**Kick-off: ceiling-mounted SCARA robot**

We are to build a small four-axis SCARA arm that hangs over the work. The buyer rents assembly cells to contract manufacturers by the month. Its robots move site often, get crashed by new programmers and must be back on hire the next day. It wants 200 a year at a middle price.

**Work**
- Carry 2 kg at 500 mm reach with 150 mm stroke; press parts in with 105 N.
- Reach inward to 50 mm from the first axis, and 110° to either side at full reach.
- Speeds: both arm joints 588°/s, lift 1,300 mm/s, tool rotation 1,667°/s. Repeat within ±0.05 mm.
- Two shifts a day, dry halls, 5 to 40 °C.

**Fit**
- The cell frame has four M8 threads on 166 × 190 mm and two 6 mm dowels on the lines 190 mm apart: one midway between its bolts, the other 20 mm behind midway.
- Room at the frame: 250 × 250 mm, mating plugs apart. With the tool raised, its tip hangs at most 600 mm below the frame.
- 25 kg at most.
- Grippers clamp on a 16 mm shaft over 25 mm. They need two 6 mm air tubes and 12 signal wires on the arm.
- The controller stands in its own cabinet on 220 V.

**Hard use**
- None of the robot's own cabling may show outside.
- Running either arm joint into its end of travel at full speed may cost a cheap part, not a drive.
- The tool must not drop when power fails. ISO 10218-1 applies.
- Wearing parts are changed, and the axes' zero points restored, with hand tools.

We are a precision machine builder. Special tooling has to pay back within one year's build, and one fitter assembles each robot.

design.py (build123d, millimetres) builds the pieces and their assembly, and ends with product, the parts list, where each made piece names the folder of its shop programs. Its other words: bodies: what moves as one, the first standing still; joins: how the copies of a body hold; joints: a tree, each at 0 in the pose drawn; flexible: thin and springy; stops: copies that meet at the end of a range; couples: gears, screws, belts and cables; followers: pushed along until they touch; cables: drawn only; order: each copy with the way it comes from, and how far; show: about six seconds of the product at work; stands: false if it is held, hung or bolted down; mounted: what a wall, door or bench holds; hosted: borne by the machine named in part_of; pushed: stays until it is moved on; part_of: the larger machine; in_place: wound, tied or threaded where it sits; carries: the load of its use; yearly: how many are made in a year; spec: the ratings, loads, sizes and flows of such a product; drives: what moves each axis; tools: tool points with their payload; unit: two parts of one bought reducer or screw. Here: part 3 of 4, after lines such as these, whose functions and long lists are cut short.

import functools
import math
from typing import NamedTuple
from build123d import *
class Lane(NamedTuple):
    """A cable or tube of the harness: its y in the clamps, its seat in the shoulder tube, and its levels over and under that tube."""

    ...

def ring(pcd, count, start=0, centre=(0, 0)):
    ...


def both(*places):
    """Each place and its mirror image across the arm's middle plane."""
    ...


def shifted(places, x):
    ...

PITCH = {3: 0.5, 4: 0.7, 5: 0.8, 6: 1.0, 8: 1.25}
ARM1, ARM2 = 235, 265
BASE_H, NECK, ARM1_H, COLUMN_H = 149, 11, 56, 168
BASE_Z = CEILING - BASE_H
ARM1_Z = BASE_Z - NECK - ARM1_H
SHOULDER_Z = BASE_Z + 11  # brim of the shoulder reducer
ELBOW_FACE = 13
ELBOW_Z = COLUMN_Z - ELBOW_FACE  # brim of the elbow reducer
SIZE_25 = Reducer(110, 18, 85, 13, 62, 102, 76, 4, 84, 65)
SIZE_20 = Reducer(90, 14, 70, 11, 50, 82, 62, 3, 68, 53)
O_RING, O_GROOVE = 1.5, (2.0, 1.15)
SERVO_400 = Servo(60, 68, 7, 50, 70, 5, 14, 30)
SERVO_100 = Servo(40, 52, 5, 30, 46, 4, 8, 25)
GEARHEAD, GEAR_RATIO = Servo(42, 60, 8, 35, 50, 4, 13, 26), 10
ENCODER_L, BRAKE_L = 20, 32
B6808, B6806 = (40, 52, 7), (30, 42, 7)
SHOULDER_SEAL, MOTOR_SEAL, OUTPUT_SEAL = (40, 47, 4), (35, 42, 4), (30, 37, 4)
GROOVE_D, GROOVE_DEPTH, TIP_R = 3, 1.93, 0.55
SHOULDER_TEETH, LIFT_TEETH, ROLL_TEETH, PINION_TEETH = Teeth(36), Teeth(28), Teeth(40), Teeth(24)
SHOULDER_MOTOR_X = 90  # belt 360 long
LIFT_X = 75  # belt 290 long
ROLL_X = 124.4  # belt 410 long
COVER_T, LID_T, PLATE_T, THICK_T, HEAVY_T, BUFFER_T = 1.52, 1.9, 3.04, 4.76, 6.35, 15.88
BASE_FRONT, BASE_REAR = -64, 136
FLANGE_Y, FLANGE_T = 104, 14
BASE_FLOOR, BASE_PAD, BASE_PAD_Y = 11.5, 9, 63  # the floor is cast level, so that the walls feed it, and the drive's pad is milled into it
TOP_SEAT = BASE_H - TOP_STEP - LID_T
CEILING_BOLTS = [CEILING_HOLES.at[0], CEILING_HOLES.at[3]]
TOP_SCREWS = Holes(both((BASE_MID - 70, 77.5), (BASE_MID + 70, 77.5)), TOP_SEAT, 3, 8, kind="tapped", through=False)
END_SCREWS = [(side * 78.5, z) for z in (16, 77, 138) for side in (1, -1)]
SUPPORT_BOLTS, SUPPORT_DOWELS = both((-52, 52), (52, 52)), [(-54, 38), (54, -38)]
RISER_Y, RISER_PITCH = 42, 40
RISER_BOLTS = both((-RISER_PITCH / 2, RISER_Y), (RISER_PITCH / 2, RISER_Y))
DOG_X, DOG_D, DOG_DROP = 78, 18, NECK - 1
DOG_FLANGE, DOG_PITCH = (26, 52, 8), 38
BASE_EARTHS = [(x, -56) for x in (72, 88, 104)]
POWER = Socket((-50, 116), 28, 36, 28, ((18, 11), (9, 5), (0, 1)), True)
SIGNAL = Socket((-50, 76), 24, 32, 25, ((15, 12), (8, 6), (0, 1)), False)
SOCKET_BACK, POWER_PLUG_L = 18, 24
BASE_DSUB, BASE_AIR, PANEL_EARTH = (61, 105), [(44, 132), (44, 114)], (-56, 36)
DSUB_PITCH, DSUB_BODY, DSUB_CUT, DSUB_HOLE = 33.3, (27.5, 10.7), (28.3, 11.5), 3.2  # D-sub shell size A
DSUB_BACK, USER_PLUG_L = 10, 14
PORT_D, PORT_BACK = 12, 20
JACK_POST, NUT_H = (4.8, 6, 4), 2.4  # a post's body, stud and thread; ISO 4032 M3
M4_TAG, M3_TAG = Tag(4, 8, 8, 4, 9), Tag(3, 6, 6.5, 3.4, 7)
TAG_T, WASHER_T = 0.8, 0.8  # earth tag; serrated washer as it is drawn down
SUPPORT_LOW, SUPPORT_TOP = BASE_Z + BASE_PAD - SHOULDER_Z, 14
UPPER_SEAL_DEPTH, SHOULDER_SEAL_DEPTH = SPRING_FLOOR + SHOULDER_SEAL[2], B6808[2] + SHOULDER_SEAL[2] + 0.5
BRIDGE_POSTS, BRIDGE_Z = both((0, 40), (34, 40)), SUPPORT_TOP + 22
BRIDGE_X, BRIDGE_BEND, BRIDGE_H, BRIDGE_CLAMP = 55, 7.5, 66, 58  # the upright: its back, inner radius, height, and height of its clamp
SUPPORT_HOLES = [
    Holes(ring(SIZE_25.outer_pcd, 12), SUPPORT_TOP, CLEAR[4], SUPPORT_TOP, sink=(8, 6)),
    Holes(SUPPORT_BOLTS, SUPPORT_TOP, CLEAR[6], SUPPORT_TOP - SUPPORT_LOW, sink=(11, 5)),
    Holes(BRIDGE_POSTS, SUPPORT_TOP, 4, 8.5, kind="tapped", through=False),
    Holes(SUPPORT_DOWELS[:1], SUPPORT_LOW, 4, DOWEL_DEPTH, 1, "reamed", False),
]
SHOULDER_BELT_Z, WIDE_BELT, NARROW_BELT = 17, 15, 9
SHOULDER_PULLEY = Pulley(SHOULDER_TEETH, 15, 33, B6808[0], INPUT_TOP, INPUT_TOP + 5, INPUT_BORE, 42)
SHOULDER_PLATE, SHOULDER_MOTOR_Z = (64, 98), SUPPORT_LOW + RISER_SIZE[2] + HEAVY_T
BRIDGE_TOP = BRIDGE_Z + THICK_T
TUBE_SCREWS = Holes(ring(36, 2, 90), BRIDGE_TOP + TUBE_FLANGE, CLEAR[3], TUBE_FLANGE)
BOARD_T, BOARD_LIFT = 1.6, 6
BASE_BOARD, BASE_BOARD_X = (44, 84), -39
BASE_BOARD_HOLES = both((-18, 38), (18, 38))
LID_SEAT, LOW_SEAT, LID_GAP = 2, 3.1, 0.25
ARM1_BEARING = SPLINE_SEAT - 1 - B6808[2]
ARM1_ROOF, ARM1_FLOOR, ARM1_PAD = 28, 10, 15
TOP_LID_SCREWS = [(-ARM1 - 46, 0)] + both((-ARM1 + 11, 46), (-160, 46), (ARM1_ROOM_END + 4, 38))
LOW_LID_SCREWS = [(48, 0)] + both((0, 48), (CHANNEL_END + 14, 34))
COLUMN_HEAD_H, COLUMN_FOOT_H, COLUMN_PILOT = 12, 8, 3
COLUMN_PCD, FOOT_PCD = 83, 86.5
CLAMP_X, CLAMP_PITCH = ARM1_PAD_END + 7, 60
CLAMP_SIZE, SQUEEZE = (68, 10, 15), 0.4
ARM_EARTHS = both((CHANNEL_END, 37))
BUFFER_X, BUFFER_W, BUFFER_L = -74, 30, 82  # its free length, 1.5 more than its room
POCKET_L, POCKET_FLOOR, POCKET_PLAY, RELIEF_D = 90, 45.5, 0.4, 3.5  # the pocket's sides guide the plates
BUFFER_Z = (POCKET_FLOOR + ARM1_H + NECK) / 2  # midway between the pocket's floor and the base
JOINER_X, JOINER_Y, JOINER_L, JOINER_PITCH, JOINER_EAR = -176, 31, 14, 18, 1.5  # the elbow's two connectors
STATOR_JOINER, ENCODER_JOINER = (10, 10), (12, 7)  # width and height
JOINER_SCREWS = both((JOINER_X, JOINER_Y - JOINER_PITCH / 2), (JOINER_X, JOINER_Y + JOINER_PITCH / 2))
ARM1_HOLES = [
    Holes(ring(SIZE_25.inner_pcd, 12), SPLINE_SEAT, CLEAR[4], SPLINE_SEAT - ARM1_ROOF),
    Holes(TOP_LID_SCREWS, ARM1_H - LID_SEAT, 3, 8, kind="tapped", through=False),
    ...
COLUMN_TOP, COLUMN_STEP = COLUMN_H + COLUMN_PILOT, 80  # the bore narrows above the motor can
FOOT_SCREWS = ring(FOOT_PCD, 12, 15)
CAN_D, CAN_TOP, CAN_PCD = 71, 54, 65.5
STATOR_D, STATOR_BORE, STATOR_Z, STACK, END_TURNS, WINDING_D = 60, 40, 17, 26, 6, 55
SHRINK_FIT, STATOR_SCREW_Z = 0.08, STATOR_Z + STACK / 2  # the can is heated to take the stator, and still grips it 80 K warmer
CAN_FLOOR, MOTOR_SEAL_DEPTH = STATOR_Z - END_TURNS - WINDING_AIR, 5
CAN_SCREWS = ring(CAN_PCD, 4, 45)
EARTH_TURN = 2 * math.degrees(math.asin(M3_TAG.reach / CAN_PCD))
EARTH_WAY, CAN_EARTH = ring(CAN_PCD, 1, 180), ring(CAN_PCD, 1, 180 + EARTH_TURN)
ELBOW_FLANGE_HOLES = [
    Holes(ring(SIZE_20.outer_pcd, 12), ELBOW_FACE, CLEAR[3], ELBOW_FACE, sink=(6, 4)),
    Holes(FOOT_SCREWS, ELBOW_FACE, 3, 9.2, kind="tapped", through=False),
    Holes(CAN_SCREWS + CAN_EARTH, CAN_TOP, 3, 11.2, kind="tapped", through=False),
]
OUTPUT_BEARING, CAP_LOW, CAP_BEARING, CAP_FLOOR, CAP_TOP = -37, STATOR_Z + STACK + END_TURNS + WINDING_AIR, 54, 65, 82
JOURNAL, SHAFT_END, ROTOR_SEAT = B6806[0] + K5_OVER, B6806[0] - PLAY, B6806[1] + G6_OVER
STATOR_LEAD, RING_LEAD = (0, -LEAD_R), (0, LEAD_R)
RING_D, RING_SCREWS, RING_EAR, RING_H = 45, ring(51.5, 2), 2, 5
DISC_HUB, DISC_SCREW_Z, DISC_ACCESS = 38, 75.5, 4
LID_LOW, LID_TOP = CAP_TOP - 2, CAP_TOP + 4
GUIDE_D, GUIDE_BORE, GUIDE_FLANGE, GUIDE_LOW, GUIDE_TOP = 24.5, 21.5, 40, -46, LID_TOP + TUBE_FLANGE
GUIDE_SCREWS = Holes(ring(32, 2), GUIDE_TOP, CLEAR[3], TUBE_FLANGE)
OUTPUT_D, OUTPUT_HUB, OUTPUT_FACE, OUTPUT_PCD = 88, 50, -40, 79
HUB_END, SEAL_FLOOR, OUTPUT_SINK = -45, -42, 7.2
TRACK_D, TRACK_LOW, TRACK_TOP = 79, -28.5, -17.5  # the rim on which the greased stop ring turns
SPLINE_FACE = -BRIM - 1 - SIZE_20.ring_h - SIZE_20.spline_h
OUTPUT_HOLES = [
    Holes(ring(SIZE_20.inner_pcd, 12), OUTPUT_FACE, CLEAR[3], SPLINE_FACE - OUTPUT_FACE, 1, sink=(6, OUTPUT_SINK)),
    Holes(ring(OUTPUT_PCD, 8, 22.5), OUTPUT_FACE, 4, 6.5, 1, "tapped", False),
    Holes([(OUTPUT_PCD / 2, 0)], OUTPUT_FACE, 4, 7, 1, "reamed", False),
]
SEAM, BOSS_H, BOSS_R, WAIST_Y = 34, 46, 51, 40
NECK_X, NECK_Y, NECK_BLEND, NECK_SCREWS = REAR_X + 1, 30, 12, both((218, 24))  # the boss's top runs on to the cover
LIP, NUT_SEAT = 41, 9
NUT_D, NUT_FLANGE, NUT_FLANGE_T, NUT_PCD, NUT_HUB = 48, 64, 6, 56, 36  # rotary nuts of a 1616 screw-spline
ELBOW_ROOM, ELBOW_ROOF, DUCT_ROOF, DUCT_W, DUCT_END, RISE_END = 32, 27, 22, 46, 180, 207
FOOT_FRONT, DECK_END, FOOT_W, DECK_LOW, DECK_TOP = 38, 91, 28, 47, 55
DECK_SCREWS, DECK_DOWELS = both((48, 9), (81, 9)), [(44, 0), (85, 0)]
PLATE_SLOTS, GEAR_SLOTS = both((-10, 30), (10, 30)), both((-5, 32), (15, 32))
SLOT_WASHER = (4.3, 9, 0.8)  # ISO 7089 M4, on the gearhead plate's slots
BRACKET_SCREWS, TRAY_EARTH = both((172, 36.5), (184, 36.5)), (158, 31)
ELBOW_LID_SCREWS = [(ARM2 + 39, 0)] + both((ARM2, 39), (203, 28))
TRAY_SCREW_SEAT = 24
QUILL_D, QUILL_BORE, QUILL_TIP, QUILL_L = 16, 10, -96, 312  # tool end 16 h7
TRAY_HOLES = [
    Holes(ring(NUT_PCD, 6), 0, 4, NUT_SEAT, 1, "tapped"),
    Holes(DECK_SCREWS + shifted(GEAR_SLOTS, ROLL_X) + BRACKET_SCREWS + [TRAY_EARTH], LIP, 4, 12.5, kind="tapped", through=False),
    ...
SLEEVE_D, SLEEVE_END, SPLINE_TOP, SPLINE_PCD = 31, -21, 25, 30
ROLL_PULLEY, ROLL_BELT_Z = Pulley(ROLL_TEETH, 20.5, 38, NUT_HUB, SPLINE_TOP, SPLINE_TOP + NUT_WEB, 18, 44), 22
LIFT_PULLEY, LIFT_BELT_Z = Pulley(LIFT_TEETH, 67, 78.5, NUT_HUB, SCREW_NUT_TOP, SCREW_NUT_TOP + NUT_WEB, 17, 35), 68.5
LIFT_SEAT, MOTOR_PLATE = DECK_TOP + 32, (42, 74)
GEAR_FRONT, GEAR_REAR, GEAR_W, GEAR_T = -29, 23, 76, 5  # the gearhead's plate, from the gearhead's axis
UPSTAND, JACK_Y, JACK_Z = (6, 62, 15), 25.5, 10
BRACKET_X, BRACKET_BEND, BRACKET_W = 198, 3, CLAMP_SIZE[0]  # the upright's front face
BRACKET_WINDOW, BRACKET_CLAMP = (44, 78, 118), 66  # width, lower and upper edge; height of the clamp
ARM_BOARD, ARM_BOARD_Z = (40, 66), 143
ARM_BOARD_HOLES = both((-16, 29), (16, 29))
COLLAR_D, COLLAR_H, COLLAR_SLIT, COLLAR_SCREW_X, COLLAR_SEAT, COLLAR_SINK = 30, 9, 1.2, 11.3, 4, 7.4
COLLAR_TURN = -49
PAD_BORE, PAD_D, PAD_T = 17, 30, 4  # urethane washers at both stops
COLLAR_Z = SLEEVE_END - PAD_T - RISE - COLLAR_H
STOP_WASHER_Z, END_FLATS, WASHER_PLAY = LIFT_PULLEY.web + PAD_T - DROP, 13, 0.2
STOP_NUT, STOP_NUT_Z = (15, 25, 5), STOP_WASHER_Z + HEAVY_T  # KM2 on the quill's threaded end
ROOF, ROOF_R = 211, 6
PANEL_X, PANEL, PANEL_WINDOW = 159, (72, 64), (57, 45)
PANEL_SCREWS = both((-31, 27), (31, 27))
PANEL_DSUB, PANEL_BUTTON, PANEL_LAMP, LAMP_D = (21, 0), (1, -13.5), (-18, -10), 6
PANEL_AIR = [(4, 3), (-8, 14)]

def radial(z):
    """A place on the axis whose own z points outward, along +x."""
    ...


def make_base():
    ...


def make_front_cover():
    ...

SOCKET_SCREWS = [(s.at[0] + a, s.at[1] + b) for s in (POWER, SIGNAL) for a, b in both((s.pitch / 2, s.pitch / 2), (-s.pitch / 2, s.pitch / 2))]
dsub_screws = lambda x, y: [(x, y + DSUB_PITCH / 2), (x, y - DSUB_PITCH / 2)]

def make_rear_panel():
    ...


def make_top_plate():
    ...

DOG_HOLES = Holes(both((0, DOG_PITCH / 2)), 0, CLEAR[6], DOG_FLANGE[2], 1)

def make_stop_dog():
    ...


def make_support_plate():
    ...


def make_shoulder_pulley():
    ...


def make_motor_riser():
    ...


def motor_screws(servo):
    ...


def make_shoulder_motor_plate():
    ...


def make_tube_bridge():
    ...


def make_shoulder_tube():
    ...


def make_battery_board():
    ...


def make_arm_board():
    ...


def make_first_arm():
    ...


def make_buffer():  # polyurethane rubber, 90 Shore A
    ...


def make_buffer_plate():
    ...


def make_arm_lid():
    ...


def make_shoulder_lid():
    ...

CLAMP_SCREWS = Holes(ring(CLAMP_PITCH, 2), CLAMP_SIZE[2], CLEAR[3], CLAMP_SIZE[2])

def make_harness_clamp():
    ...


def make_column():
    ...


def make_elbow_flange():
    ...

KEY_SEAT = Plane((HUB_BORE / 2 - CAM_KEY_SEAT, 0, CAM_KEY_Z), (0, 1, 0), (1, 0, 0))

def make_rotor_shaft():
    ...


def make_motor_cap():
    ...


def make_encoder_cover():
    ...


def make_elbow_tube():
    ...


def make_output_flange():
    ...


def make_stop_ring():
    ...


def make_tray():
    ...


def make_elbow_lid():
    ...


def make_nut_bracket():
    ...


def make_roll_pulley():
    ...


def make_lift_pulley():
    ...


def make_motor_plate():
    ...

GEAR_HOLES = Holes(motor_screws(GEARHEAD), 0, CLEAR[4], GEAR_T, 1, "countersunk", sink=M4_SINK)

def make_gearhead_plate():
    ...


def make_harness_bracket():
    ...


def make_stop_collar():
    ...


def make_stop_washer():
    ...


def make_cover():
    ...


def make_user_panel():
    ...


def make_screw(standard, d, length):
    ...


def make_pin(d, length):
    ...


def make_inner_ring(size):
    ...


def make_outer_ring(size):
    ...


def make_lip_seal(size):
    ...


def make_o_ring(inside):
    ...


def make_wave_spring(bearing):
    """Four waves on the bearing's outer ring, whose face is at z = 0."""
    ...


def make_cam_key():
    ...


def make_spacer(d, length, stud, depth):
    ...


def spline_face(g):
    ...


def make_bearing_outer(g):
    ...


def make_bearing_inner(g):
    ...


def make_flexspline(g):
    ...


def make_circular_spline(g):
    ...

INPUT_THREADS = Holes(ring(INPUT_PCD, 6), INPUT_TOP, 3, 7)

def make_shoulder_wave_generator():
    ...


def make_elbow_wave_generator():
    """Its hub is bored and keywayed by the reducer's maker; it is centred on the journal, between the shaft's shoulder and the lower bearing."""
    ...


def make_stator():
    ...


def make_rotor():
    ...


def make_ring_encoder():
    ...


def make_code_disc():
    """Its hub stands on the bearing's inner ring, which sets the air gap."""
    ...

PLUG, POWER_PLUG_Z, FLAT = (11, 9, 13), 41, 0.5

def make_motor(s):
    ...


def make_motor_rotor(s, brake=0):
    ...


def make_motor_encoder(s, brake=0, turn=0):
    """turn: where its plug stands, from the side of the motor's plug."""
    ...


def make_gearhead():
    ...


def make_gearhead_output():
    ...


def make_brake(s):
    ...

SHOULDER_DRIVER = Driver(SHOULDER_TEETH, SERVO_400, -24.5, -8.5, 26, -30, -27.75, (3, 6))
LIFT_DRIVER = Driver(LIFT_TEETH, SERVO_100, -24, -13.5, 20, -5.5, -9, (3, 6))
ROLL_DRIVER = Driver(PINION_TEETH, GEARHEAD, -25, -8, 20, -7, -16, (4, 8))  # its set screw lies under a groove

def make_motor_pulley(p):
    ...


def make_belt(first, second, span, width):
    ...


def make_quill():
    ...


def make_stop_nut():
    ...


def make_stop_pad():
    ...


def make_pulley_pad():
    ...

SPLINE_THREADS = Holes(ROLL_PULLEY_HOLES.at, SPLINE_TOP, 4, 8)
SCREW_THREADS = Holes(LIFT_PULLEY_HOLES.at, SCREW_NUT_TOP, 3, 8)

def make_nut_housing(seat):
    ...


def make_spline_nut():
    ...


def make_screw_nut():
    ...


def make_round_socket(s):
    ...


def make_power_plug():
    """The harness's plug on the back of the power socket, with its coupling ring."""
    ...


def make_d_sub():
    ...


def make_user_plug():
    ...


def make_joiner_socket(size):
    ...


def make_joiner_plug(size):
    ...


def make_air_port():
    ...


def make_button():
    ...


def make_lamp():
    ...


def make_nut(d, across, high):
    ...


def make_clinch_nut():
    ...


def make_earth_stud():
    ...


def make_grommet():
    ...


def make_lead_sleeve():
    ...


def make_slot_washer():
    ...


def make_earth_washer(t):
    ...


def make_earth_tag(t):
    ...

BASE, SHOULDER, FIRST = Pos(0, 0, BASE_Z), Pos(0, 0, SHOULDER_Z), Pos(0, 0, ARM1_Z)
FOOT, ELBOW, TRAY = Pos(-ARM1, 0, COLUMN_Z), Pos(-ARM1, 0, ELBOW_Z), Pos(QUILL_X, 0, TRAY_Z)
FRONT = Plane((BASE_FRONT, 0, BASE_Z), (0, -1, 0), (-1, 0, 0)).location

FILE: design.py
REAR = Plane((BASE_REAR, 0, BASE_Z), (0, 1, 0), (1, 0, 0)).location
REAR_FACE = REAR * Pos(0, 0, COVER_T)
PANEL_FACE = TRAY * Pos(PANEL_X, 0, ROOF + COVER_T)
SHOULDER_MOTOR = SHOULDER * Pos(SHOULDER_MOTOR_X, 0, SHOULDER_MOTOR_Z)
LIFT_Z, GEAR_Z = LIFT_SEAT + THICK_T, LIP + GEAR_T
ROLL_Z = GEAR_Z + GEARHEAD.length
LIFT_MOTOR, GEAR, ROLL_MOTOR = TRAY * Pos(LIFT_X, 0, LIFT_Z), TRAY * Pos(ROLL_X, 0, GEAR_Z), TRAY * Pos(ROLL_X, 0, ROLL_Z)
BATTERY_SEAT = SHOULDER * Pos(BASE_BOARD_X, 0, BRIDGE_TOP)
BOARD_SEAT = TRAY * Plane((BRACKET_X, 0, ARM_BOARD_Z), (0, 0, -1), (-1, 0, 0)).location  # x: down, y: the robot's -y
facing = lambda x, z: Plane((x, 0, z), (0, 1, 0), (-1, 0, 0)).location  # on the front of an upright
CLAMPS = [FIRST * Pos(CLAMP_X, 0, ARM1_PAD) * Rot(0, 0, 90), TRAY * facing(BRACKET_X, BRACKET_CLAMP), SHOULDER * facing(BRIDGE_X - THICK_T, BRIDGE_Z + BRIDGE_CLAMP)]
LOWER_STOP = TRAY * Pos(0, 0, COLLAR_Z) * Rot(0, 0, COLLAR_TURN)
STATOR_JOIN, ENCODER_JOIN = [FIRST * Pos(JOINER_X, side * JOINER_Y, ARM1_FLOOR) for side in (-1, 1)]
DOG = BASE * Pos(DOG_X, 0, BASE_PAD)
BUFFER_ENDS = [FIRST * Plane.XZ.location * Pos(BUFFER_X, POCKET_FLOOR, z) for z in (POCKET_L / 2 - THICK_T, -POCKET_L / 2)]
FLIP = Rot(180, 0, 0)
# One wire to a tag. The tags' seats are masked when the pieces are coated; so are both ends of the column and the faces that they meet, which bonds the column.
STATOR_SEAT = ELBOW * Pos(*CAN_EARTH[0], CAN_TOP) * Rot(0, 0, 90 + EARTH_TURN / 2)
EARTH_SEATS = [
    *[BASE * Pos(*place, BASE_PAD) * Rot(0, 0, turn) for place, turn in zip(BASE_EARTHS, (180, 180, 0))],
    *[FIRST * Pos(*place, ARM1_PAD) for place in ARM_EARTHS],
    TRAY * Pos(*TRAY_EARTH, LIP) * Rot(0, 0, -90),
    REAR * Pos(*PANEL_EARTH) * Rot(0, 180, 0),
]
EARTH_TOPS = [seat * Pos(0, 0, TAG_T + WASHER_T) for seat in EARTH_SEATS]


def on(frame, places, z=0, turn=Location()):
    return [frame * Pos(x, y, z) * turn for x, y in places]


def set_screw(frame, z, tip, length):
    return [frame * radial(z) * Pos(0, 0, tip + length)]


def pulley_screw(frame, p, body):
    return "ISO4026", *p.set_screw, body, set_screw(frame, p.set_z, p.servo.shaft_d / 2 - FLAT, p.set_screw[1])


# name: standard, diameter, length, body, places. Cap screws are of grade 12.9; the earth screws have serrated washers, all others medium threadlocker,
# except the panel screws: they pass through the ABS cover, so they go in dry, with a nylon patch (DIN 267-28), to 0.3 N m over its drag.
SCREWS = {
    "Ceiling bolt": ("ISO4762", 8, 25, "base", on(BASE, CEILING_BOLTS, BASE_H - FLANGE_T, FLIP)),
    "Front screw": ("ISO7045", 4, 10, "base", on(FRONT, END_SCREWS, COVER_T)),
    "Rear screw": ("ISO7045", 4, 10, "base", on(REAR_FACE, END_SCREWS)),
    "Socket screw": ("ISO7045", 3, 6, "base", on(REAR_FACE, SOCKET_SCREWS, 2)),
    "Top screw": ("ISO7045", 3, 8, "base", on(BASE, TOP_SCREWS.at, TOP_SEAT + LID_T)),
    "Support screw": ("ISO4762", 6, 20, "base", on(SHOULDER, SUPPORT_BOLTS, SUPPORT_TOP - SUPPORT_HOLES[1].sink[1])),
    "Shoulder ring screw": ("ISO4762", 4, 25, "base", on(SHOULDER, SUPPORT_HOLES[0].at, SUPPORT_TOP - SUPPORT_HOLES[0].sink[1])),
    "Shoulder pulley screw": ("ISO4762", 3, 10, "shoulder input", on(SHOULDER, INPUT_THREADS.at, SHOULDER_PULLEY.web)),
    "Riser screw": ("ISO4762", 5, 50, "base", on(SHOULDER_MOTOR, RISER_BOLTS)),  # to 5 N m, since their heads bear on slots
    "Shoulder motor screw": ("ISO4762", 5, 12, "base", on(SHOULDER_MOTOR, motor_screws(SERVO_400), SERVO_400.flange)),
    "Shoulder set screw": pulley_screw(SHOULDER_MOTOR, SHOULDER_DRIVER, "shoulder rotor"),
    "Bridge screw": ("ISO4762", 4, 12, "base", on(SHOULDER, BRIDGE_POSTS, BRIDGE_TOP)),
    "Tube screw": ("ISO4762", 3, 8, "base", on(SHOULDER, TUBE_SCREWS.at, TUBE_SCREWS.z)),

    "Battery board screw": ("ISO7045", 3, 6, "base", on(BATTERY_SEAT, BASE_BOARD_HOLES, BOARD_LIFT + BOARD_T)),
    "Bridge clamp screw": ("ISO4762", 3, 20, "base", on(CLAMPS[2], CLAMP_SCREWS.at, CLAMP_SIZE[2])),
    "Base earth screw": ("ISO4762", 4, 8, "base", EARTH_TOPS[:3]),
    "Arm earth screw": ("ISO4762", 4, 8, "first arm", EARTH_TOPS[3:5]),
    "Stator earth screw": ("ISO4762", 3, 10, "first arm", [STATOR_SEAT * Pos(0, 0, TAG_T + WASHER_T)]),
    "Tray earth screw": ("ISO4762", 4, 8, "second arm", EARTH_TOPS[5:6]),
    "Dog screw": ("ISO4762", 6, 16, "base", on(DOG, DOG_HOLES.at, DOG_FLANGE[2])),
    "Shoulder output screw": ("ISO4762", 4, 40, "first arm", on(FIRST, ARM1_HOLES[0].at, ARM1_ROOF, FLIP)),
    "Arm lid screw": ("ISO7045", 3, 8, "first arm", on(FIRST, TOP_LID_SCREWS, ARM1_H - LID_SEAT + LID_T)),
    "Shoulder lid screw": ("ISO10642", 3, 10, "first arm", on(FIRST, LOW_LID_SCREWS, LOW_SEAT - PLATE_T, FLIP)),
    "Arm clamp screw": ("ISO4762", 3, 20, "first arm", on(CLAMPS[0], CLAMP_SCREWS.at, CLAMP_SIZE[2])),
    "Connector screw": ("ISO7045", 3, 6, "first arm", on(FIRST, JOINER_SCREWS, ARM1_FLOOR + JOINER_EAR)),
    "Column screw": ("ISO4762", 4, 16, "first arm", on(FIRST, ARM1_HOLES[4].at, ARM1_FLOOR)),
    "Foot screw": ("ISO4762", 3, 16, "first arm", on(FOOT, FOOT_SCREWS, COLUMN_FOOT_H)),
    "Elbow ring screw": ("ISO4762", 3, 20, "first arm", on(ELBOW, ELBOW_FLANGE_HOLES[0].at, ELBOW_FACE - 4)),
    "Can screw": ("ISO4762", 3, 40, "first arm", on(ELBOW, CAN_SCREWS, LID_TOP)),
    "Elbow tube screw": ("ISO4762", 3, 10, "first arm", on(ELBOW, GUIDE_SCREWS.at, GUIDE_TOP)),
    "Encoder screw": ("ISO4762", 3, 8, "first arm", on(ELBOW, RING_SCREWS, CAP_FLOOR + RING_EAR)),
    "Stator screw": ("ISO4026", 4, 5, "first arm", set_screw(ELBOW, STATOR_SCREW_Z, STATOR_D / 2 - FLAT, 5)),
    "Disc screw": ("ISO4026", 3, 4, "elbow rotor", set_screw(ELBOW, DISC_SCREW_Z, SHAFT_END / 2, 4)),
    "Elbow output screw": ("ISO4762", 3, 25, "second arm", on(ELBOW, OUTPUT_HOLES[0].at, OUTPUT_FACE + OUTPUT_SINK, FLIP)),
    "Tray screw": ("ISO4762", 4, 16, "second arm", on(TRAY, TRAY_HOLES[4].at, TRAY_SCREW_SEAT, FLIP)),
    "Elbow lid screw": ("ISO10642", 3, 10, "second arm", on(TRAY, ELBOW_LID_SCREWS, LOW_SEAT - PLATE_T, FLIP)),
    "Spline housing screw": ("ISO4762", 4, 12, "second arm", on(TRAY, ring(NUT_PCD, 6), NUT_SEAT + NUT_FLANGE_T)),
    "Nut housing screw": ("ISO4762", 4, 12, "second arm", on(TRAY, ring(NUT_PCD, 6), DECK_TOP + NUT_FLANGE_T)),
    "Roll pulley screw": ("ISO10642", 4, 10, "roll", on(TRAY, SPLINE_THREADS.at, ROLL_PULLEY.web)),
    "Lift pulley screw": ("ISO10642", 3, 10, "screw nut", on(TRAY, SCREW_THREADS.at, LIFT_PULLEY.web)),
    "Nut bracket screw": ("ISO4762", 4, 25, "second arm", on(TRAY, DECK_SCREWS, DECK_TOP)),
    "Lift plate screw": ("ISO4762", 4, 12, "second arm", on(LIFT_MOTOR, PLATE_SLOTS)),
    "Roll plate screw": ("ISO4762", 4, 16, "second arm", on(GEAR, GEAR_SLOTS, SLOT_WASHER[2])),
    "Gearhead screw": ("ISO10642", 4, 12, "second arm", on(GEAR, GEAR_HOLES.at, -GEAR_T, FLIP)),
    "Lift motor screw": ("ISO4762", 4, 10, "second arm", on(LIFT_MOTOR, motor_screws(SERVO_100), SERVO_100.flange)),
    "Roll motor screw": ("ISO4762", 4, 12, "second arm", on(ROLL_MOTOR, motor_screws(SERVO_100), SERVO_100.flange)),
    "Lift set screw": pulley_screw(LIFT_MOTOR, LIFT_DRIVER, "lift rotor"),
    "Roll set screw": pulley_screw(GEAR, ROLL_DRIVER, "gear output"),
    "Roll tension screw": ("ISO4026", 4, 12, "second arm", [set_screw(TRAY * Pos(0, side * JACK_Y), LIP + JACK_Z, DECK_END, 12)[0] for side in (1, -1)]),
    "Bracket screw": ("ISO4762", 4, 12, "second arm", on(TRAY, BRACKET_SCREWS, LIP + PLATE_T)),
    "Bracket clamp screw": ("ISO4762", 3, 20, "second arm", on(CLAMPS[1], CLAMP_SCREWS.at, CLAMP_SIZE[2])),
    "Arm board screw": ("ISO7045", 3, 6, "second arm", on(BOARD_SEAT, ARM_BOARD_HOLES, BOARD_LIFT + BOARD_T)),
    "Neck screw": ("ISO7045", 3, 6, "second arm", on(TRAY, NECK_SCREWS, BOSS_H)),
    "Panel screw": ("ISO7045", 3, 12, "second arm", on(PANEL_FACE, PANEL_SCREWS)),
    "Collar screw": ("ISO4762", 4, 12, "quill", [LOWER_STOP * Pos(COLLAR_SCREW_X, -COLLAR_SEAT, COLLAR_H / 2) * Rot(90, 0, 0)]),
}


def screws(name):
    return [place * make_screw(*SCREWS[name][:3]) for place in SCREWS[name][4]]


if __name__ == "__main__":
    riser, clamp, buffer_plate = make_motor_riser(), make_harness_clamp(), make_buffer_plate()
    large_inner, large_outer = make_inner_ring(B6808), make_outer_ring(B6808)
    rotor_inner, rotor_outer = make_inner_ring(B6806), make_outer_ring(B6806)
    large_seats = [SHOULDER, FIRST * Pos(0, 0, ARM1_BEARING)]
    rotor_seats = [ELBOW * Pos(0, 0, z) for z in (CAP_BEARING, OUTPUT_BEARING)]
    large_seal, dowel, tag, washer = make_lip_seal(SHOULDER_SEAL), make_pin(4, 12), make_earth_tag(M4_TAG), make_earth_washer(M4_TAG)
    post, pillar, standoff = make_spacer(4, BRIDGE_Z - SUPPORT_TOP, 7, 9), make_spacer(4, LIFT_SEAT - DECK_TOP, 7, 9), make_spacer(3, BOARD_LIFT, 4.5, 5)
    d_sub, user_plug, port, lock_nut = make_d_sub(), make_user_plug(), make_air_port(), make_nut(PORT_D, 14, 3)
    user_seats = on(REAR_FACE, [BASE_DSUB]) + on(PANEL_FACE, [PANEL_DSUB])
    jack_post, socket_nut, clinch_nut = make_spacer(3, *JACK_POST), make_nut(3, 5.5, NUT_H), make_clinch_nut()
    grommet, slot_washer = make_grommet(), make_slot_washer()
    assembly = Compound(children=[
        BASE * make_base(),  # Base-1
        FRONT * make_front_cover(),  # Front cover-1
        REAR * make_rear_panel(),  # Rear panel-1
        BASE * Pos(0, 0, TOP_SEAT) * make_top_plate(),  # Top plate-1
        REAR_FACE * Pos(*POWER.at) * make_round_socket(POWER),  # Power socket-1
        REAR_FACE * Pos(*POWER.at) * make_power_plug(),  # Power plug-1
        REAR_FACE * Pos(*SIGNAL.at) * make_round_socket(SIGNAL),  # Signal socket-1
        DOG * make_stop_dog(),  # Stop dog-1
        SHOULDER * make_support_plate(),  # Support plate-1
        SHOULDER * make_bearing_outer(SIZE_25),  # Shoulder bearing outer ring-1
        SHOULDER * make_bearing_inner(SIZE_25),  # Shoulder bearing inner ring-1
        SHOULDER * make_flexspline(SIZE_25),  # Shoulder flexspline-1
        SHOULDER * make_circular_spline(SIZE_25),  # Shoulder circular spline-1
        SHOULDER * make_shoulder_wave_generator(),  # Shoulder wave generator-1
        SHOULDER * Pos(0, 0, -O_GROOVE[1] / 2) * make_o_ring(SIZE_25.brim_o_ring),  # Shoulder brim O-ring-1
        SHOULDER * Pos(0, 0, spline_face(SIZE_25) + O_GROOVE[1] / 2) * make_o_ring(SIZE_25.spline_o_ring),  # Shoulder spline O-ring-1
        *[place * large_inner for place in large_seats],  # Input bearing inner
        *[place * large_outer for place in large_seats],  # Input bearing outer
        SHOULDER * Pos(0, 0, B6808[2]) * make_wave_spring(B6808),  # Shoulder wave spring-1
        SHOULDER * Pos(0, 0, UPPER_SEAL_DEPTH) * FLIP * large_seal,  # Shoulder seal-1
        FIRST * Pos(0, 0, ARM1_BEARING + B6808[2] - SHOULDER_SEAL_DEPTH) * large_seal,  # Shoulder seal-2
        SHOULDER * make_shoulder_pulley(),  # Shoulder pulley-1
        SHOULDER * Pos(0, 0, SHOULDER_BELT_Z) * make_belt(SHOULDER_TEETH, SHOULDER_TEETH, SHOULDER_MOTOR_X, WIDE_BELT),  # Shoulder belt-1
        *[place * riser for place in on(BASE, both((SHOULDER_MOTOR_X, RISER_Y)), BASE_PAD)],  # Motor riser
        SHOULDER_MOTOR * Pos(0, 0, -HEAVY_T) * make_shoulder_motor_plate(),  # Shoulder motor plate-1
        SHOULDER_MOTOR * make_motor(SERVO_400),  # Shoulder motor-1
        SHOULDER_MOTOR * make_motor_rotor(SERVO_400),  # Shoulder motor rotor-1
        SHOULDER_MOTOR * make_motor_encoder(SERVO_400, turn=-90),  # Shoulder encoder-1
        SHOULDER_MOTOR * make_motor_pulley(SHOULDER_DRIVER),  # Shoulder motor pulley-1
        *[place * post for place in on(SHOULDER, BRIDGE_POSTS, SUPPORT_TOP)],  # Bridge spacer
        SHOULDER * Pos(0, 0, BRIDGE_Z) * make_tube_bridge(),  # Tube bridge-1
        SHOULDER * make_shoulder_tube(),  # Shoulder tube-1
        BATTERY_SEAT * Pos(0, 0, BOARD_LIFT) * make_battery_board(),  # Battery board-1
        *[place * tag for place in EARTH_SEATS],  # Earth tag
        *[place * Pos(0, 0, TAG_T) * washer for place in EARTH_SEATS],  # Earth washer
        REAR_FACE * Pos(*PANEL_EARTH) * FLIP * make_earth_stud(),  # Earth stud-1
        EARTH_TOPS[-1] * make_nut(4, 7, 3.2),  # Earth nut-1
        FIRST * make_first_arm(),  # First arm-1
        FIRST * Pos(BUFFER_X, 0, BUFFER_Z - BUFFER_T / 2) * make_buffer(),  # Buffer-1
        *[place * buffer_plate for place in BUFFER_ENDS],  # Buffer plate
        FIRST * Pos(0, 0, ARM1_H - LID_SEAT) * make_arm_lid(),  # Arm lid-1
        FIRST * Pos(0, 0, LOW_SEAT - PLATE_T) * make_shoulder_lid(),  # Shoulder lid-1
        *[place * clamp for place in CLAMPS],  # Harness clamp
        STATOR_JOIN * make_joiner_socket(STATOR_JOINER),  # Stator socket-1
        STATOR_JOIN * make_joiner_plug(STATOR_JOINER),  # Stator plug-1
        ENCODER_JOIN * make_joiner_socket(ENCODER_JOINER),  # Encoder socket-1
        ENCODER_JOIN * make_joiner_plug(ENCODER_JOINER),  # Encoder plug-1
        FOOT * make_column(),  # Column-1
        FOOT * Pos(COLUMN_PCD / 2, 0, COLUMN_TOP - 7) * dowel,  # Dowel-1
        ELBOW * Pos(OUTPUT_PCD / 2, 0, OUTPUT_FACE - 5) * dowel,  # Dowel-2
        *[place * dowel for place in on(TRAY, DECK_DOWELS, LIP - 7) + on(BASE, SUPPORT_DOWELS, BASE_PAD - 6)],  # Dowel
        ELBOW * make_elbow_flange(),  # Elbow flange-1
        ELBOW * make_bearing_outer(SIZE_20),  # Elbow bearing outer ring-1
        ELBOW * make_bearing_inner(SIZE_20),  # Elbow bearing inner ring-1
        ELBOW * make_flexspline(SIZE_20),  # Elbow flexspline-1
        ELBOW * make_circular_spline(SIZE_20),  # Elbow circular spline-1
        ELBOW * make_elbow_wave_generator(),  # Elbow wave generator-1
        ELBOW * Pos(0, 0, -O_GROOVE[1] / 2) * make_o_ring(SIZE_20.brim_o_ring),  # Elbow brim O-ring-1
        ELBOW * Pos(0, 0, SPLINE_FACE + O_GROOVE[1] / 2) * make_o_ring(SIZE_20.spline_o_ring),  # Elbow spline O-ring-1
        ELBOW * make_rotor_shaft(),  # Rotor shaft-1
        ELBOW * KEY_SEAT.location * make_cam_key(),  # Cam key-1
        ELBOW * make_stator(),  # Elbow stator-1
        ELBOW * make_rotor(),  # Elbow rotor-1
        *[place * rotor_inner for place in rotor_seats],  # Rotor bearing inner
        *[place * rotor_outer for place in rotor_seats],  # Rotor bearing outer
        ELBOW * Pos(0, 0, CAP_BEARING + B6806[2]) * make_wave_spring(B6806),  # Elbow wave spring-1
        ELBOW * Pos(0, 0, MOTOR_SEAL_DEPTH) * FLIP * make_lip_seal(MOTOR_SEAL),  # Motor seal-1
        ELBOW * Pos(0, 0, SEAL_FLOOR) * make_lip_seal(OUTPUT_SEAL),  # Output seal-1
        STATOR_SEAT * make_earth_tag(M3_TAG),  # Stator tag-1
        STATOR_SEAT * Pos(0, 0, TAG_T) * make_earth_washer(M3_TAG),  # Stator washer-1
        ELBOW * make_motor_cap(),  # Motor cap-1
        ELBOW * make_ring_encoder(),  # Elbow encoder-1
        ELBOW * make_code_disc(),  # Elbow code disc-1
        ELBOW * make_encoder_cover(),  # Encoder cover-1
        *[place * grommet for place in on(ELBOW, [STATOR_LEAD, RING_LEAD])],  # Grommet
        ELBOW * Pos(*STATOR_LEAD) * make_lead_sleeve(),  # Lead sleeve-1
        ELBOW * make_elbow_tube(),  # Elbow tube-1
        ELBOW * make_output_flange(),  # Output flange-1
        ELBOW * Pos(0, 0, TRACK_LOW) * make_stop_ring(),  # Stop ring-1
        TRAY * make_tray(),  # Tray-1
        TRAY * Pos(0, 0, LOW_SEAT - PLATE_T) * make_elbow_lid(),  # Elbow lid-1
        TRAY * make_nut_housing(NUT_SEAT),  # Spline nut housing-1
        TRAY * make_spline_nut(),  # Spline nut-1
        TRAY * make_roll_pulley(),  # Roll pulley-1
        TRAY * make_nut_bracket(),  # Nut bracket-1
        TRAY * make_nut_housing(DECK_TOP),  # Screw nut housing-1
        TRAY * make_screw_nut(),  # Screw nut-1
        TRAY * make_lift_pulley(),  # Lift pulley-1
        TRAY * Pos(0, 0, QUILL_TIP) * make_quill(),  # Quill-1
        LOWER_STOP * make_stop_collar(),  # Stop collar-1
        TRAY * Pos(0, 0, STOP_WASHER_Z) * make_stop_washer(),  # Stop washer-1
        TRAY * Pos(0, 0, STOP_NUT_Z) * make_stop_nut(),  # Stop nut-1
        TRAY * Pos(0, 0, SLEEVE_END - PAD_T) * make_stop_pad(),  # Stop pad-1
        TRAY * Pos(0, 0, LIFT_PULLEY.web) * make_pulley_pad(),  # Pulley pad-1
        TRAY * Pos(0, 0, ROLL_BELT_Z) * make_belt(ROLL_TEETH, PINION_TEETH, ROLL_X, WIDE_BELT),  # Roll belt-1
        TRAY * Pos(0, 0, LIFT_BELT_Z) * make_belt(LIFT_TEETH, LIFT_TEETH, LIFT_X, NARROW_BELT),  # Lift belt-1
        LIFT_MOTOR * Pos(0, 0, -THICK_T) * make_motor_plate(),  # Motor plate-1
        *[place * pillar for place in on(TRAY, shifted(PLATE_SLOTS, LIFT_X), DECK_TOP)],  # Motor spacer
        LIFT_MOTOR * make_motor(SERVO_100),  # Lift motor-1
        LIFT_MOTOR * make_motor_rotor(SERVO_100, BRAKE_L),  # Lift motor rotor-1
        LIFT_MOTOR * make_brake(SERVO_100),  # Lift brake-1
        LIFT_MOTOR * make_motor_encoder(SERVO_100, BRAKE_L),  # Lift encoder-1
        LIFT_MOTOR * make_motor_pulley(LIFT_DRIVER),  # Lift motor pulley-1
        ROLL_MOTOR * make_motor(SERVO_100),  # Roll motor-1
        ROLL_MOTOR * make_motor_rotor(SERVO_100),  # Roll motor rotor-1
        ROLL_MOTOR * make_motor_encoder(SERVO_100, turn=90),  # Roll encoder-1
        GEAR * make_gearhead(),  # Gearhead-1
        GEAR * make_gearhead_output(),  # Gearhead output-1
        GEAR * Pos(0, 0, -GEAR_T) * make_gearhead_plate(),  # Gearhead plate-1
        *[place * slot_washer for place in on(GEAR, GEAR_SLOTS)],  # Slot washer
        GEAR * make_motor_pulley(ROLL_DRIVER),  # Roll motor pulley-1
        TRAY * make_harness_bracket(),  # Harness bracket-1
        *[place * standoff for place in on(BATTERY_SEAT, BASE_BOARD_HOLES) + on(BOARD_SEAT, ARM_BOARD_HOLES)],  # Board spacer
        BOARD_SEAT * Pos(0, 0, BOARD_LIFT) * make_arm_board(),  # Arm board-1
        TRAY * make_cover(),  # Cover-1
        PANEL_FACE * Pos(0, 0, -COVER_T) * make_user_panel(),  # User panel-1
        *[place * d_sub for place in user_seats],  # User socket
        *[place * user_plug for place in user_seats],  # User plug
        *[place * port for place in on(REAR_FACE, BASE_AIR) + on(PANEL_FACE, PANEL_AIR)],  # Air port
        *[place * lock_nut for place in on(REAR_FACE, BASE_AIR, -COVER_T - 3) + on(PANEL_FACE, PANEL_AIR + [PANEL_BUTTON], -COVER_T - 3)],  # Lock nut
        *[place * jack_post for place in on(REAR_FACE, dsub_screws(*BASE_DSUB), 0.8) + on(PANEL_FACE, dsub_screws(*PANEL_DSUB), 0.8)],  # Jack post
        *[place * socket_nut for place in on(REAR_FACE, dsub_screws(*BASE_DSUB), -COVER_T - NUT_H) + on(PANEL_FACE, dsub_screws(*PANEL_DSUB), -COVER_T - NUT_H)],  # Socket nut
        *[place * clinch_nut for place in on(REAR, SOCKET_SCREWS, 0, FLIP)],  # Clinch nut
        PANEL_FACE * Pos(*PANEL_BUTTON) * make_button(),  # Brake button-1
        PANEL_FACE * Pos(*PANEL_LAMP) * make_lamp(),  # Lamp-1
        PANEL_FACE * Pos(*PANEL_LAMP, -COVER_T - 3) * make_nut(LAMP_D, 8, 3),  # Lamp nut-1
        *screws("Ceiling bolt"),  # Ceiling bolt
        *screws("Front screw"),  # Front screw
        *screws("Rear screw"),  # Rear screw
        *screws("Socket screw"),  # Socket screw
        *screws("Top screw"),  # Top screw
        *screws("Support screw"),  # Support screw
        *screws("Shoulder ring screw"),  # Shoulder ring screw
        *screws("Shoulder pulley screw"),  # Shoulder pulley screw
        *screws("Riser screw"),  # Riser screw
        *screws("Shoulder motor screw"),  # Shoulder motor screw
        *screws("Shoulder set screw"),  # Shoulder set screw
        *screws("Bridge screw"),  # Bridge screw
        *screws("Tube screw"),  # Tube screw
        *screws("Battery board screw"),  # Battery board screw
        *screws("Bridge clamp screw"),  # Bridge clamp screw
        *screws("Base earth screw"),  # Base earth screw
        *screws("Arm earth screw"),  # Arm earth screw
        *screws("Stator earth screw"),  # Stator earth screw
        *screws("Tray earth screw"),  # Tray earth screw
        *screws("Dog screw"),  # Dog screw
        *screws("Shoulder output screw"),  # Shoulder output screw
        *screws("Arm lid screw"),  # Arm lid screw
        *screws("Shoulder lid screw"),  # Shoulder lid screw
        *screws("Arm clamp screw"),  # Arm clamp screw
        *screws("Connector screw"),  # Connector screw
        *screws("Column screw"),  # Column screw
        *screws("Foot screw"),  # Foot screw
        *screws("Elbow ring screw"),  # Elbow ring screw
        *screws("Can screw"),  # Can screw
        *screws("Elbow tube screw"),  # Elbow tube screw
        *screws("Encoder screw"),  # Encoder screw
        *screws("Stator screw"),  # Stator screw
        *screws("Disc screw"),  # Disc screw
        *screws("Elbow output screw"),  # Elbow output screw
        *screws("Tray screw"),  # Tray screw
        *screws("Elbow lid screw"),  # Elbow lid screw
        *screws("Spline housing screw"),  # Spline housing screw
        *screws("Nut housing screw"),  # Nut housing screw
        *screws("Roll pulley screw"),  # Roll pulley screw
        *screws("Lift pulley screw"),  # Lift pulley screw
        *screws("Nut bracket screw"),  # Nut bracket screw
        *screws("Lift plate screw"),  # Lift plate screw
        *screws("Roll plate screw"),  # Roll plate screw
        *screws("Gearhead screw"),  # Gearhead screw
        *screws("Lift motor screw"),  # Lift motor screw
        *screws("Roll motor screw"),  # Roll motor screw
        *screws("Lift set screw"),  # Lift set screw
        *screws("Roll set screw"),  # Roll set screw
        *screws("Roll tension screw"),  # Roll tension screw
        *screws("Bracket screw"),  # Bracket screw
        *screws("Bracket clamp screw"),  # Bracket clamp screw
        *screws("Arm board screw"),  # Arm board screw
        *screws("Neck screw"),  # Neck screw
        *screws("Panel screw"),  # Panel screw
        *screws("Collar screw"),  # Collar screw
    ])


# ---------------------------------------------------------------- harness
def run(body, frame, d, *corners):
    """Points and headings along straight runs in a frame, with each corner rounded to suit the cable."""
    places, out = [frame.position + Vector(c) for c in corners], []
    ways = [(b - a).normalized() for a, b in zip(places, places[1:])]
    out.append((places[0], ways[0]))
    for place, come, go in zip(places[1:], ways, ways[1:]):
        half = math.radians(come.get_angle(go)) / 2
        reach = max(BEND * d * math.tan(half), 3)
        middle = [(place + (go - come).normalized() * reach * math.tan(half / 2), (come + go).normalized())] if half > 0.3 else []
        out += [(place - come * reach, come), *middle, (place + go * reach, go)]
    out = [here for before, here in zip([None] + out, out) if not before or (here[0] - before[0]).length > 2] + [(places[-1], ways[-1])]
    return [[body, [round(v, 2) for v in place], [round(v, 3) for v in way]] for place, way in out]


def behind(place, depth, across=0, up=0):
    """A terminal at the back of a part in the rear panel, measured from the shoulder's datum."""
    return (BASE_REAR + COVER_T - depth, place[0] + across, place[1] + up + BASE_Z - SHOULDER_Z)


def below(place, depth, across=0):
    """A terminal at the back of a part in the user panel, measured from the tray."""
    return (PANEL_X + place[0], place[1] + across, ROOF + COVER_T - depth)


def at(place, z):
    return (place[0], place[1], z)


def clamped(line):
    """How far the middle of a line lies off the face that it is clamped to."""
    return (line.d - SQUEEZE) / 2


def from_panel(start, y, bow):
    """From the rear panel forward along the wall, and in a service loop back to the foot of the bridge's upright."""
    return [start, (LOOP_X, y, start[2]), (LOOP_X, y, bow)]


def to_arm(line, start, *ending):
    """Up through the bridge's clamp, in an arch into the shoulder tube, and through the first arm's clamp."""
    x, y, z, seat = BRIDGE_X - THICK_T - clamped(line), line.lane, ARM1_PAD + clamped(line), line.seat
    return (run("base", SHOULDER, line.d, *start, (x, y, start[-1][2]), (x, y, line.arch), at(seat, line.arch), at(seat, BRIDGE_TOP))
            + run("first arm", FIRST, line.d, at(seat, ARM1_ROOF + 5), at(seat, line.low), (FAN_X, y, line.low), (-90, y, z), (CLAMP_X - 12, y, z), *ending))


def to_tray(line, start, angle, under, *ending):
    """On in a bow over the column, down the elbow tube, under the tray's neck and up through the bracket's clamp."""
    (x, y), lane, rise = ring(ELBOW_RING, 1, angle)[0], line.lane, BRACKET_X - clamped(line)
    column = [(-190, lane, BOW), (x - ARM1, lane, BOW), (x - ARM1, lane, -20), (x - ARM1, y, -65), (x - ARM1, y, GUIDE_MOUTH)]
    duct = [(ARM2 + x, y, ELBOW_ROOF + 2), (ARM2 + x, y, under), (234, lane, under), (rise, lane, under)]
    return to_arm(line, start, *column) + run("second arm", TRAY, line.d, *duct, at((rise, lane), ending[0]), *ending[1:])


def service_loop(y, front, low, high):
    """A hairpin beside the roll motor, which lets the user panel be lifted by 100 mm to unplug it."""
    return [low, (156, y, low), (front, y, low), (front, y, high)]


def cable(d, finish, through):
    return {"d": d, "finish": finish, "through": through}


def tag_end(seat, frame, tag=M4_TAG):
    return tuple((seat * Pos(tag.reach, 0, tag.high)).position - frame.position)


BEND = 3  # least radius, in diameters
LOOP_X, FAN_X, BOW, ELBOW_RING, GUIDE_MOUTH = 10, -36, 42, 14, ELBOW_Z - ARM1_Z + GUIDE_TOP + 3
STATOR_LINE, LIFT_LINE, ROLL_LINE = Lane(5, -21.5, (4, -7.5), 119, 8), Lane(5, -16, (-6.5, -6), 127, 15), Lane(5, -10.5, (-0.5, -4.5), 121, 10)
USER_LINE, SIGNAL_LINE, ENCODER_LINE = Lane(6.5, -4.2, (5.5, 0.5), 120, 7), Lane(6, 15.8, (4.5, 7), 117, 7), Lane(4, 21.5, (-0.5, 9.5), 121, 13)
AIR_LINES = [Lane(6, 2.6, (-8, -0.5), 127, 12), Lane(6, 9.2, (-6.5, 5.5), 126, 12)]
EARTH_LINE, EARTH_IN_ELBOW = Lane(2.5, -25.5, (-1, -10), 109, 17), ring(18.6, 1, 120)[0]
EARTH_Y, EARTH_LIFT = -EARTH_LINE.lane, clamped(EARTH_LINE)  # on its way to the tray, the earth wire takes the clamps' other outer lane
BATTERY_PLUGS = {"controller": (12, -16), "arm": (11, 22), "shoulder": (3, -20), "elbow": (3, 22)}
ARM_PLUGS = {"signal": (1, 5), "roll": (1, -17), "lift": (-1, -17), "brake": (-1, -5), "panel": (-1, 5)}  # edge (1: lower) and the board's y
battery_plug = lambda name, up=0: (BASE_BOARD_X + BATTERY_PLUGS[name][0], BATTERY_PLUGS[name][1], BRIDGE_TOP + BOARD_LIFT + BOARD_T + up)
arm_plug = lambda name, z=None: (BRACKET_X - BOARD_LIFT - BOARD_T - 2, -ARM_PLUGS[name][1], z or ARM_BOARD_Z - ARM_PLUGS[name][0] * (ARM_BOARD[0] / 2 - 1))
power_pin = lambda across, up: behind(POWER.at, SOCKET_BACK + POWER_PLUG_L, across, up)
joiner = lambda side, size, x, across=0: (JOINER_X + x * JOINER_L, side * JOINER_Y + across, ARM1_FLOOR + size[1] / 2)
PLUG_Y = -(SERVO_100.side + PLUG[1]) / 2
LIFT_POWER = (LIFT_X + PLUG[0] / 2, PLUG_Y, LIFT_Z + POWER_PLUG_Z)
LIFT_BRAKE = (LIFT_X + PLUG[0] / 2, PLUG_Y, LIFT_Z + SERVO_100.length + BRAKE_L / 2)
LIFT_CODE = (LIFT_X + PLUG[0] / 2, PLUG_Y, LIFT_Z + SERVO_100.length + BRAKE_L + ENCODER_L / 2)

ROLL_POWER = (ROLL_X + PLUG[0] / 2, PLUG_Y, ROLL_Z + POWER_PLUG_Z)
ROLL_CODE = (ROLL_X - PLUG_Y, 0, ROLL_Z + SERVO_100.length + (ENCODER_L - PLUG[2]) / 2)
SHOULDER_POWER = (SHOULDER_MOTOR_X - PLUG[0] / 2, -(SERVO_400.side + PLUG[1]) / 2, SHOULDER_MOTOR_Z + POWER_PLUG_Z)
SHOULDER_CODE = (SHOULDER_MOTOR_X - (SERVO_400.side + PLUG[1]) / 2, -PLUG[0] / 2, SHOULDER_MOTOR_Z + SERVO_400.length + ENCODER_L / 2)
SIGNAL_PIN, USER_PINS = behind(SIGNAL.at, SOCKET_BACK), below(PANEL_DSUB, DSUB_BACK + USER_PLUG_L - 4, DSUB_BODY[0] / 2 - 0.5)
STATOR_IN, STATOR_OUT, STATOR_EARTH = joiner(-1, STATOR_JOINER, 0.5), joiner(-1, STATOR_JOINER, -1.5, -1.5), joiner(-1, STATOR_JOINER, -1.5, 3)
ENCODER_IN, ENCODER_OUT = joiner(1, ENCODER_JOINER, 0.5), joiner(1, ENCODER_JOINER, -1.5)
down_column = lambda place, z: (place[0] - ARM1, place[1], z)
ARM_FEED, EARTH_IN, PANEL_FEED, PANEL_TAG = [tag_end(EARTH_SEATS[k], SHOULDER) for k in (0, 1, 2, 6)]
ARM_OUT, ARM_IN = [tag_end(seat, FIRST) for seat in EARTH_SEATS[3:5]]
STATOR_TAG, TRAY_TAG = tag_end(STATOR_SEAT, FIRST, M3_TAG), tag_end(EARTH_SEATS[5], TRAY)
AIR_ENDS, LAMP_END = [below(place, PORT_BACK) for place in PANEL_AIR], below(PANEL_LAMP, 12)
BUTTON_IN, BUTTON_OUT = [below(PANEL_BUTTON, PORT_BACK, across) for across in (-2.5, 2.5)]

# Supply: the controller (220 V AC, 1 kW, in its own cabinet) holds four servo drivers, a 5 V and a 24 V supply and the two-channel stop
#   circuit; each driver trips on its motor's overload. The stop button opens the drivers' contactor and the brake output, so that the lift brake closes.
# Power socket and its plug, 200 V three-phase from the drivers, each cable 4 x 0.3 mm2 with its earth core:
#   driver 1 - shoulder motor (2.8 A, 8.4 A peak); driver 2 - stator socket and plug - elbow stator (1.6 A, 4.8 A peak), its earth core to the elbow flange;
#   drivers 3 and 4 - lift and roll motor (1.1 A, 3.3 A peak);
#   earth, 0.75 mm2 - base; base - rear panel's stud; base - first arm; first arm - tray.
# Signal socket - battery board: 5 V 0.6 A for four encoders, their four RS-485 pairs, 24 V 0.4 A, and the brake output (24 V 0.3 A).
# Battery board, with a 3.6 V cell that backs the encoders' turn counts - shoulder encoder, encoder socket and plug - elbow encoder, arm board.
# Arm board - lift encoder, roll encoder, lift brake, brake release button (24 V to the brake) and lamp (lit while the servos hold the lift), both on push-on tabs.
# User sockets and their plugs: 16 wires of 0.14 mm2 from base to cover, 24 V 1 A; two air tubes of 6 mm, 6 bar. What is plugged in on the cover passes
#   under the first arm, and must stay within 32 mm of the panel: a side-entry hood and elbow fittings.
# The lines that cross a joint, the earth wire too, are PUR robot cable rated for 450 degrees either way in 0.5 m (900 a metre), greased in both tubes; the air tubes are soft PU.
#   Counting only the run along each axis, the shoulder twists them by 670 degrees a metre (127 in 0.19 m) and the elbow by 630 (180 in 0.285 m); at the stops, by 720 and 770.
#   Their contacts are crimped on the bench and pushed into the plugs' housings after threading.
# Every line on the rear panel has a service loop, so that the panel can be drawn back 80 mm and unplugged; its earth lead is the longest, and lets it hang 200 mm off.
CABLES = [
    cable(5, "orange rubber", run("base", SHOULDER, 5, power_pin(6, 6), (LOOP_X + 8, -46, power_pin(6, 6)[2]), *[(x, -39, SHOULDER_POWER[2]) for x in (LOOP_X + 8, 58)], (70, *SHOULDER_POWER[1:]), SHOULDER_POWER)),
    cable(5, "orange rubber", to_arm(STATOR_LINE, from_panel(power_pin(0, -7), -52, 59), (-162, *STATOR_IN[1:]), STATOR_IN)),
    cable(5, "orange rubber", run("first arm", FIRST, 5, STATOR_OUT, down_column(STATOR_LEAD, STATOR_OUT[2]), down_column(STATOR_LEAD, ELBOW_Z - ARM1_Z + STATOR_Z + STACK + END_TURNS))),
    cable(5, "orange rubber", to_tray(LIFT_LINE, from_panel(power_pin(-7, 0), -57.5, 53.5), -90, 10, 88, (165, PLUG_Y, LIFT_POWER[2]), LIFT_POWER)),
    cable(5, "orange rubber", to_tray(ROLL_LINE, from_panel(power_pin(-4, 7), -63, 48), -150, 14, 100, (170, -17, ROLL_POWER[2]), (145, *ROLL_POWER[1:]), ROLL_POWER)),
    cable(6, "black rubber", run("base", SHOULDER, 6, SIGNAL_PIN, (40, -42, 69), (0, -42, 69), (-44, -54, 69), (-44, -54, 108), at(battery_plug("controller"), 108), battery_plug("controller"))),
    cable(4, "black rubber", run("base", SHOULDER, 4, SHOULDER_CODE, (SHOULDER_CODE[0], -33, SHOULDER_CODE[2]), (10, -33, SHOULDER_CODE[2]), at(battery_plug("shoulder"), SHOULDER_CODE[2]), battery_plug("shoulder"))),
    cable(4, "black rubber", to_arm(ENCODER_LINE, [battery_plug("elbow"), battery_plug("elbow", 29)], (-162, *ENCODER_IN[1:]), ENCODER_IN)),
    cable(4, "black rubber", run("first arm", FIRST, 4, ENCODER_OUT, down_column(RING_LEAD, ENCODER_OUT[2]), down_column(RING_LEAD, ELBOW_Z - ARM1_Z + CAP_FLOOR + RING_H))),
    cable(6, "black rubber", to_tray(SIGNAL_LINE, [battery_plug("arm"), battery_plug("arm", 22)], 90, 10, 95, arm_plug("signal", 116), arm_plug("signal"))),
    cable(6.5, "grey rubber", to_tray(USER_LINE, from_panel(behind(BASE_DSUB, DSUB_BACK + USER_PLUG_L), 61, 49), -30, 7, *service_loop(35, 104, 103, USER_PINS[2]), (USER_PINS[0], 35, USER_PINS[2]), USER_PINS)),
    cable(6, "blue plastic", to_tray(AIR_LINES[0], from_panel(behind(BASE_AIR[0], PORT_BACK), 52.5, 56), 30, 7, *service_loop(27, 102, 96, 150), (163, 27, 150), at(AIR_ENDS[0], 165), AIR_ENDS[0])),
    cable(6, "blue plastic", to_tray(AIR_LINES[1], from_panel(behind(BASE_AIR[1], PORT_BACK), 46, 63), 150, 11, *service_loop(27, 95, 89, 157), (151, 27, 157), at(AIR_ENDS[1], 180), AIR_ENDS[1])),
    cable(3, "black rubber", run("second arm", TRAY, 3, arm_plug("roll"), arm_plug("roll", 109), (170, 12, 113), at(ROLL_CODE, 120), ROLL_CODE)),
    cable(3, "black rubber", run("second arm", TRAY, 3, arm_plug("lift"), arm_plug("lift", 184), (176, *LIFT_CODE[1:]), LIFT_CODE)),
    cable(3, "black rubber", run("second arm", TRAY, 3, arm_plug("brake"), arm_plug("brake", 178), (170, PLUG_Y, 176), (110, *LIFT_BRAKE[1:]), LIFT_BRAKE)),
    cable(2.5, "black rubber", run("second arm", TRAY, 2.5, arm_plug("panel"), arm_plug("panel", 172), (172, -5, 172), (172, -5, 128), (156, -10, 128), at(BUTTON_IN, 180), BUTTON_IN)),
    cable(2.5, "black rubber", run("second arm", TRAY, 2.5, BUTTON_OUT, at(BUTTON_OUT, 184), at(LAMP_END, 184), LAMP_END)),
    cable(2.5, "green rubber", run("base", SHOULDER, 2.5, power_pin(-6, -7), *[(LOOP_X + 18, EARTH_IN[1], z) for z in (power_pin(-6, -7)[2], 82)], at(EARTH_IN, 82), EARTH_IN)),
    cable(2.5, "green rubber", run("base", SHOULDER, 2.5, PANEL_FEED, at(PANEL_FEED, 41), *[(x, PANEL_TAG[1], z) for x, z in ((95, 41), (LOOP_X, 41), (LOOP_X, PANEL_TAG[2]))], PANEL_TAG)),
    cable(2.5, "green rubber", to_arm(EARTH_LINE, [ARM_FEED, at(ARM_FEED, 76), (BRIDGE_X - THICK_T - EARTH_LIFT, -41, 76)], (-154, EARTH_LINE.lane, 29), (-146, ARM_IN[1], 42), at(ARM_IN, 42), ARM_IN)),
    cable(2.5, "green rubber", run("first arm", FIRST, 2.5, STATOR_EARTH, (-204, *STATOR_EARTH[1:]), *[(x, -20.7, z) for x, z in ((-220, STATOR_EARTH[2]), (-251, STATOR_EARTH[2]), (-251, -15))],
                                   at(STATOR_TAG, -75), STATOR_TAG)),
    cable(2.5, "green rubber", run("first arm", FIRST, 2.5, ARM_OUT, at(ARM_OUT, 44), (-114, 20, 44), *[(x, EARTH_Y, ARM1_PAD + EARTH_LIFT) for x in (-120, -146)], (-182, EARTH_Y, BOW),
                                   (-ARM1 - 12, 21, BOW), (-ARM1 - 12, 21, -20), down_column(EARTH_IN_ELBOW, -70), down_column(EARTH_IN_ELBOW, GUIDE_MOUTH))
          + run("second arm", TRAY, 2.5, *[(ARM2 + EARTH_IN_ELBOW[0], EARTH_IN_ELBOW[1], z) for z in (ELBOW_ROOF + 2, 19)], (238, 21, 19),
                *[(BRACKET_X - EARTH_LIFT, y, z) for y, z in ((21, 19), (21, 47), (EARTH_Y, 58), (EARTH_Y, 80))], at(TRAY_TAG, 80), TRAY_TAG)),
]


# ---------------------------------------------------------------- the product
def copies(name, first, last):
    return [f"{name}-{k}" for k in range(first, last + 1)]


def one(*names):
    return [f"{name}-1" for name in names]


def made(name, material, finish):
    return {name: {"folder": name.lower().replace(" ", "_"), "material": material, "finish": finish}}


def unit(bought, *parts):
    """Parts of one bought unit: name, finish, grams and perhaps its threads."""
    return {p[0]: {"bought": bought, "finish": p[1], "grams": p[2], **({"threads": p[3]} if p[3:] else {})} for p in parts}


def thread(male, d, start, end, pitch=None):
    return {"male": male, "d": d, "pitch": pitch or PITCH[d], "from": list(start), "to": list(end)}


def tapped(h):
    return [thread(False, h.d, (x, y, h.z), (x, y, h.z + h.way * h.depth)) for x, y in h.at]


def spacer_threads(d, length, stud, depth):
    return [thread(True, d, (0, 0, 0), (0, 0, -stud)), thread(False, d, (0, 0, length), (0, 0, length - depth))]


def radial_thread(d, z, outside, inside):
    return [thread(False, d, (outside, 0, z), (inside, 0, z))]


def set_thread(p):
    outside = p.teeth.d / 2 - GROOVE_DEPTH if p.low < p.set_z < p.high else p.hub / 2
    return radial_thread(p.set_screw[0], p.set_z, outside, p.servo.shaft_d / 2)
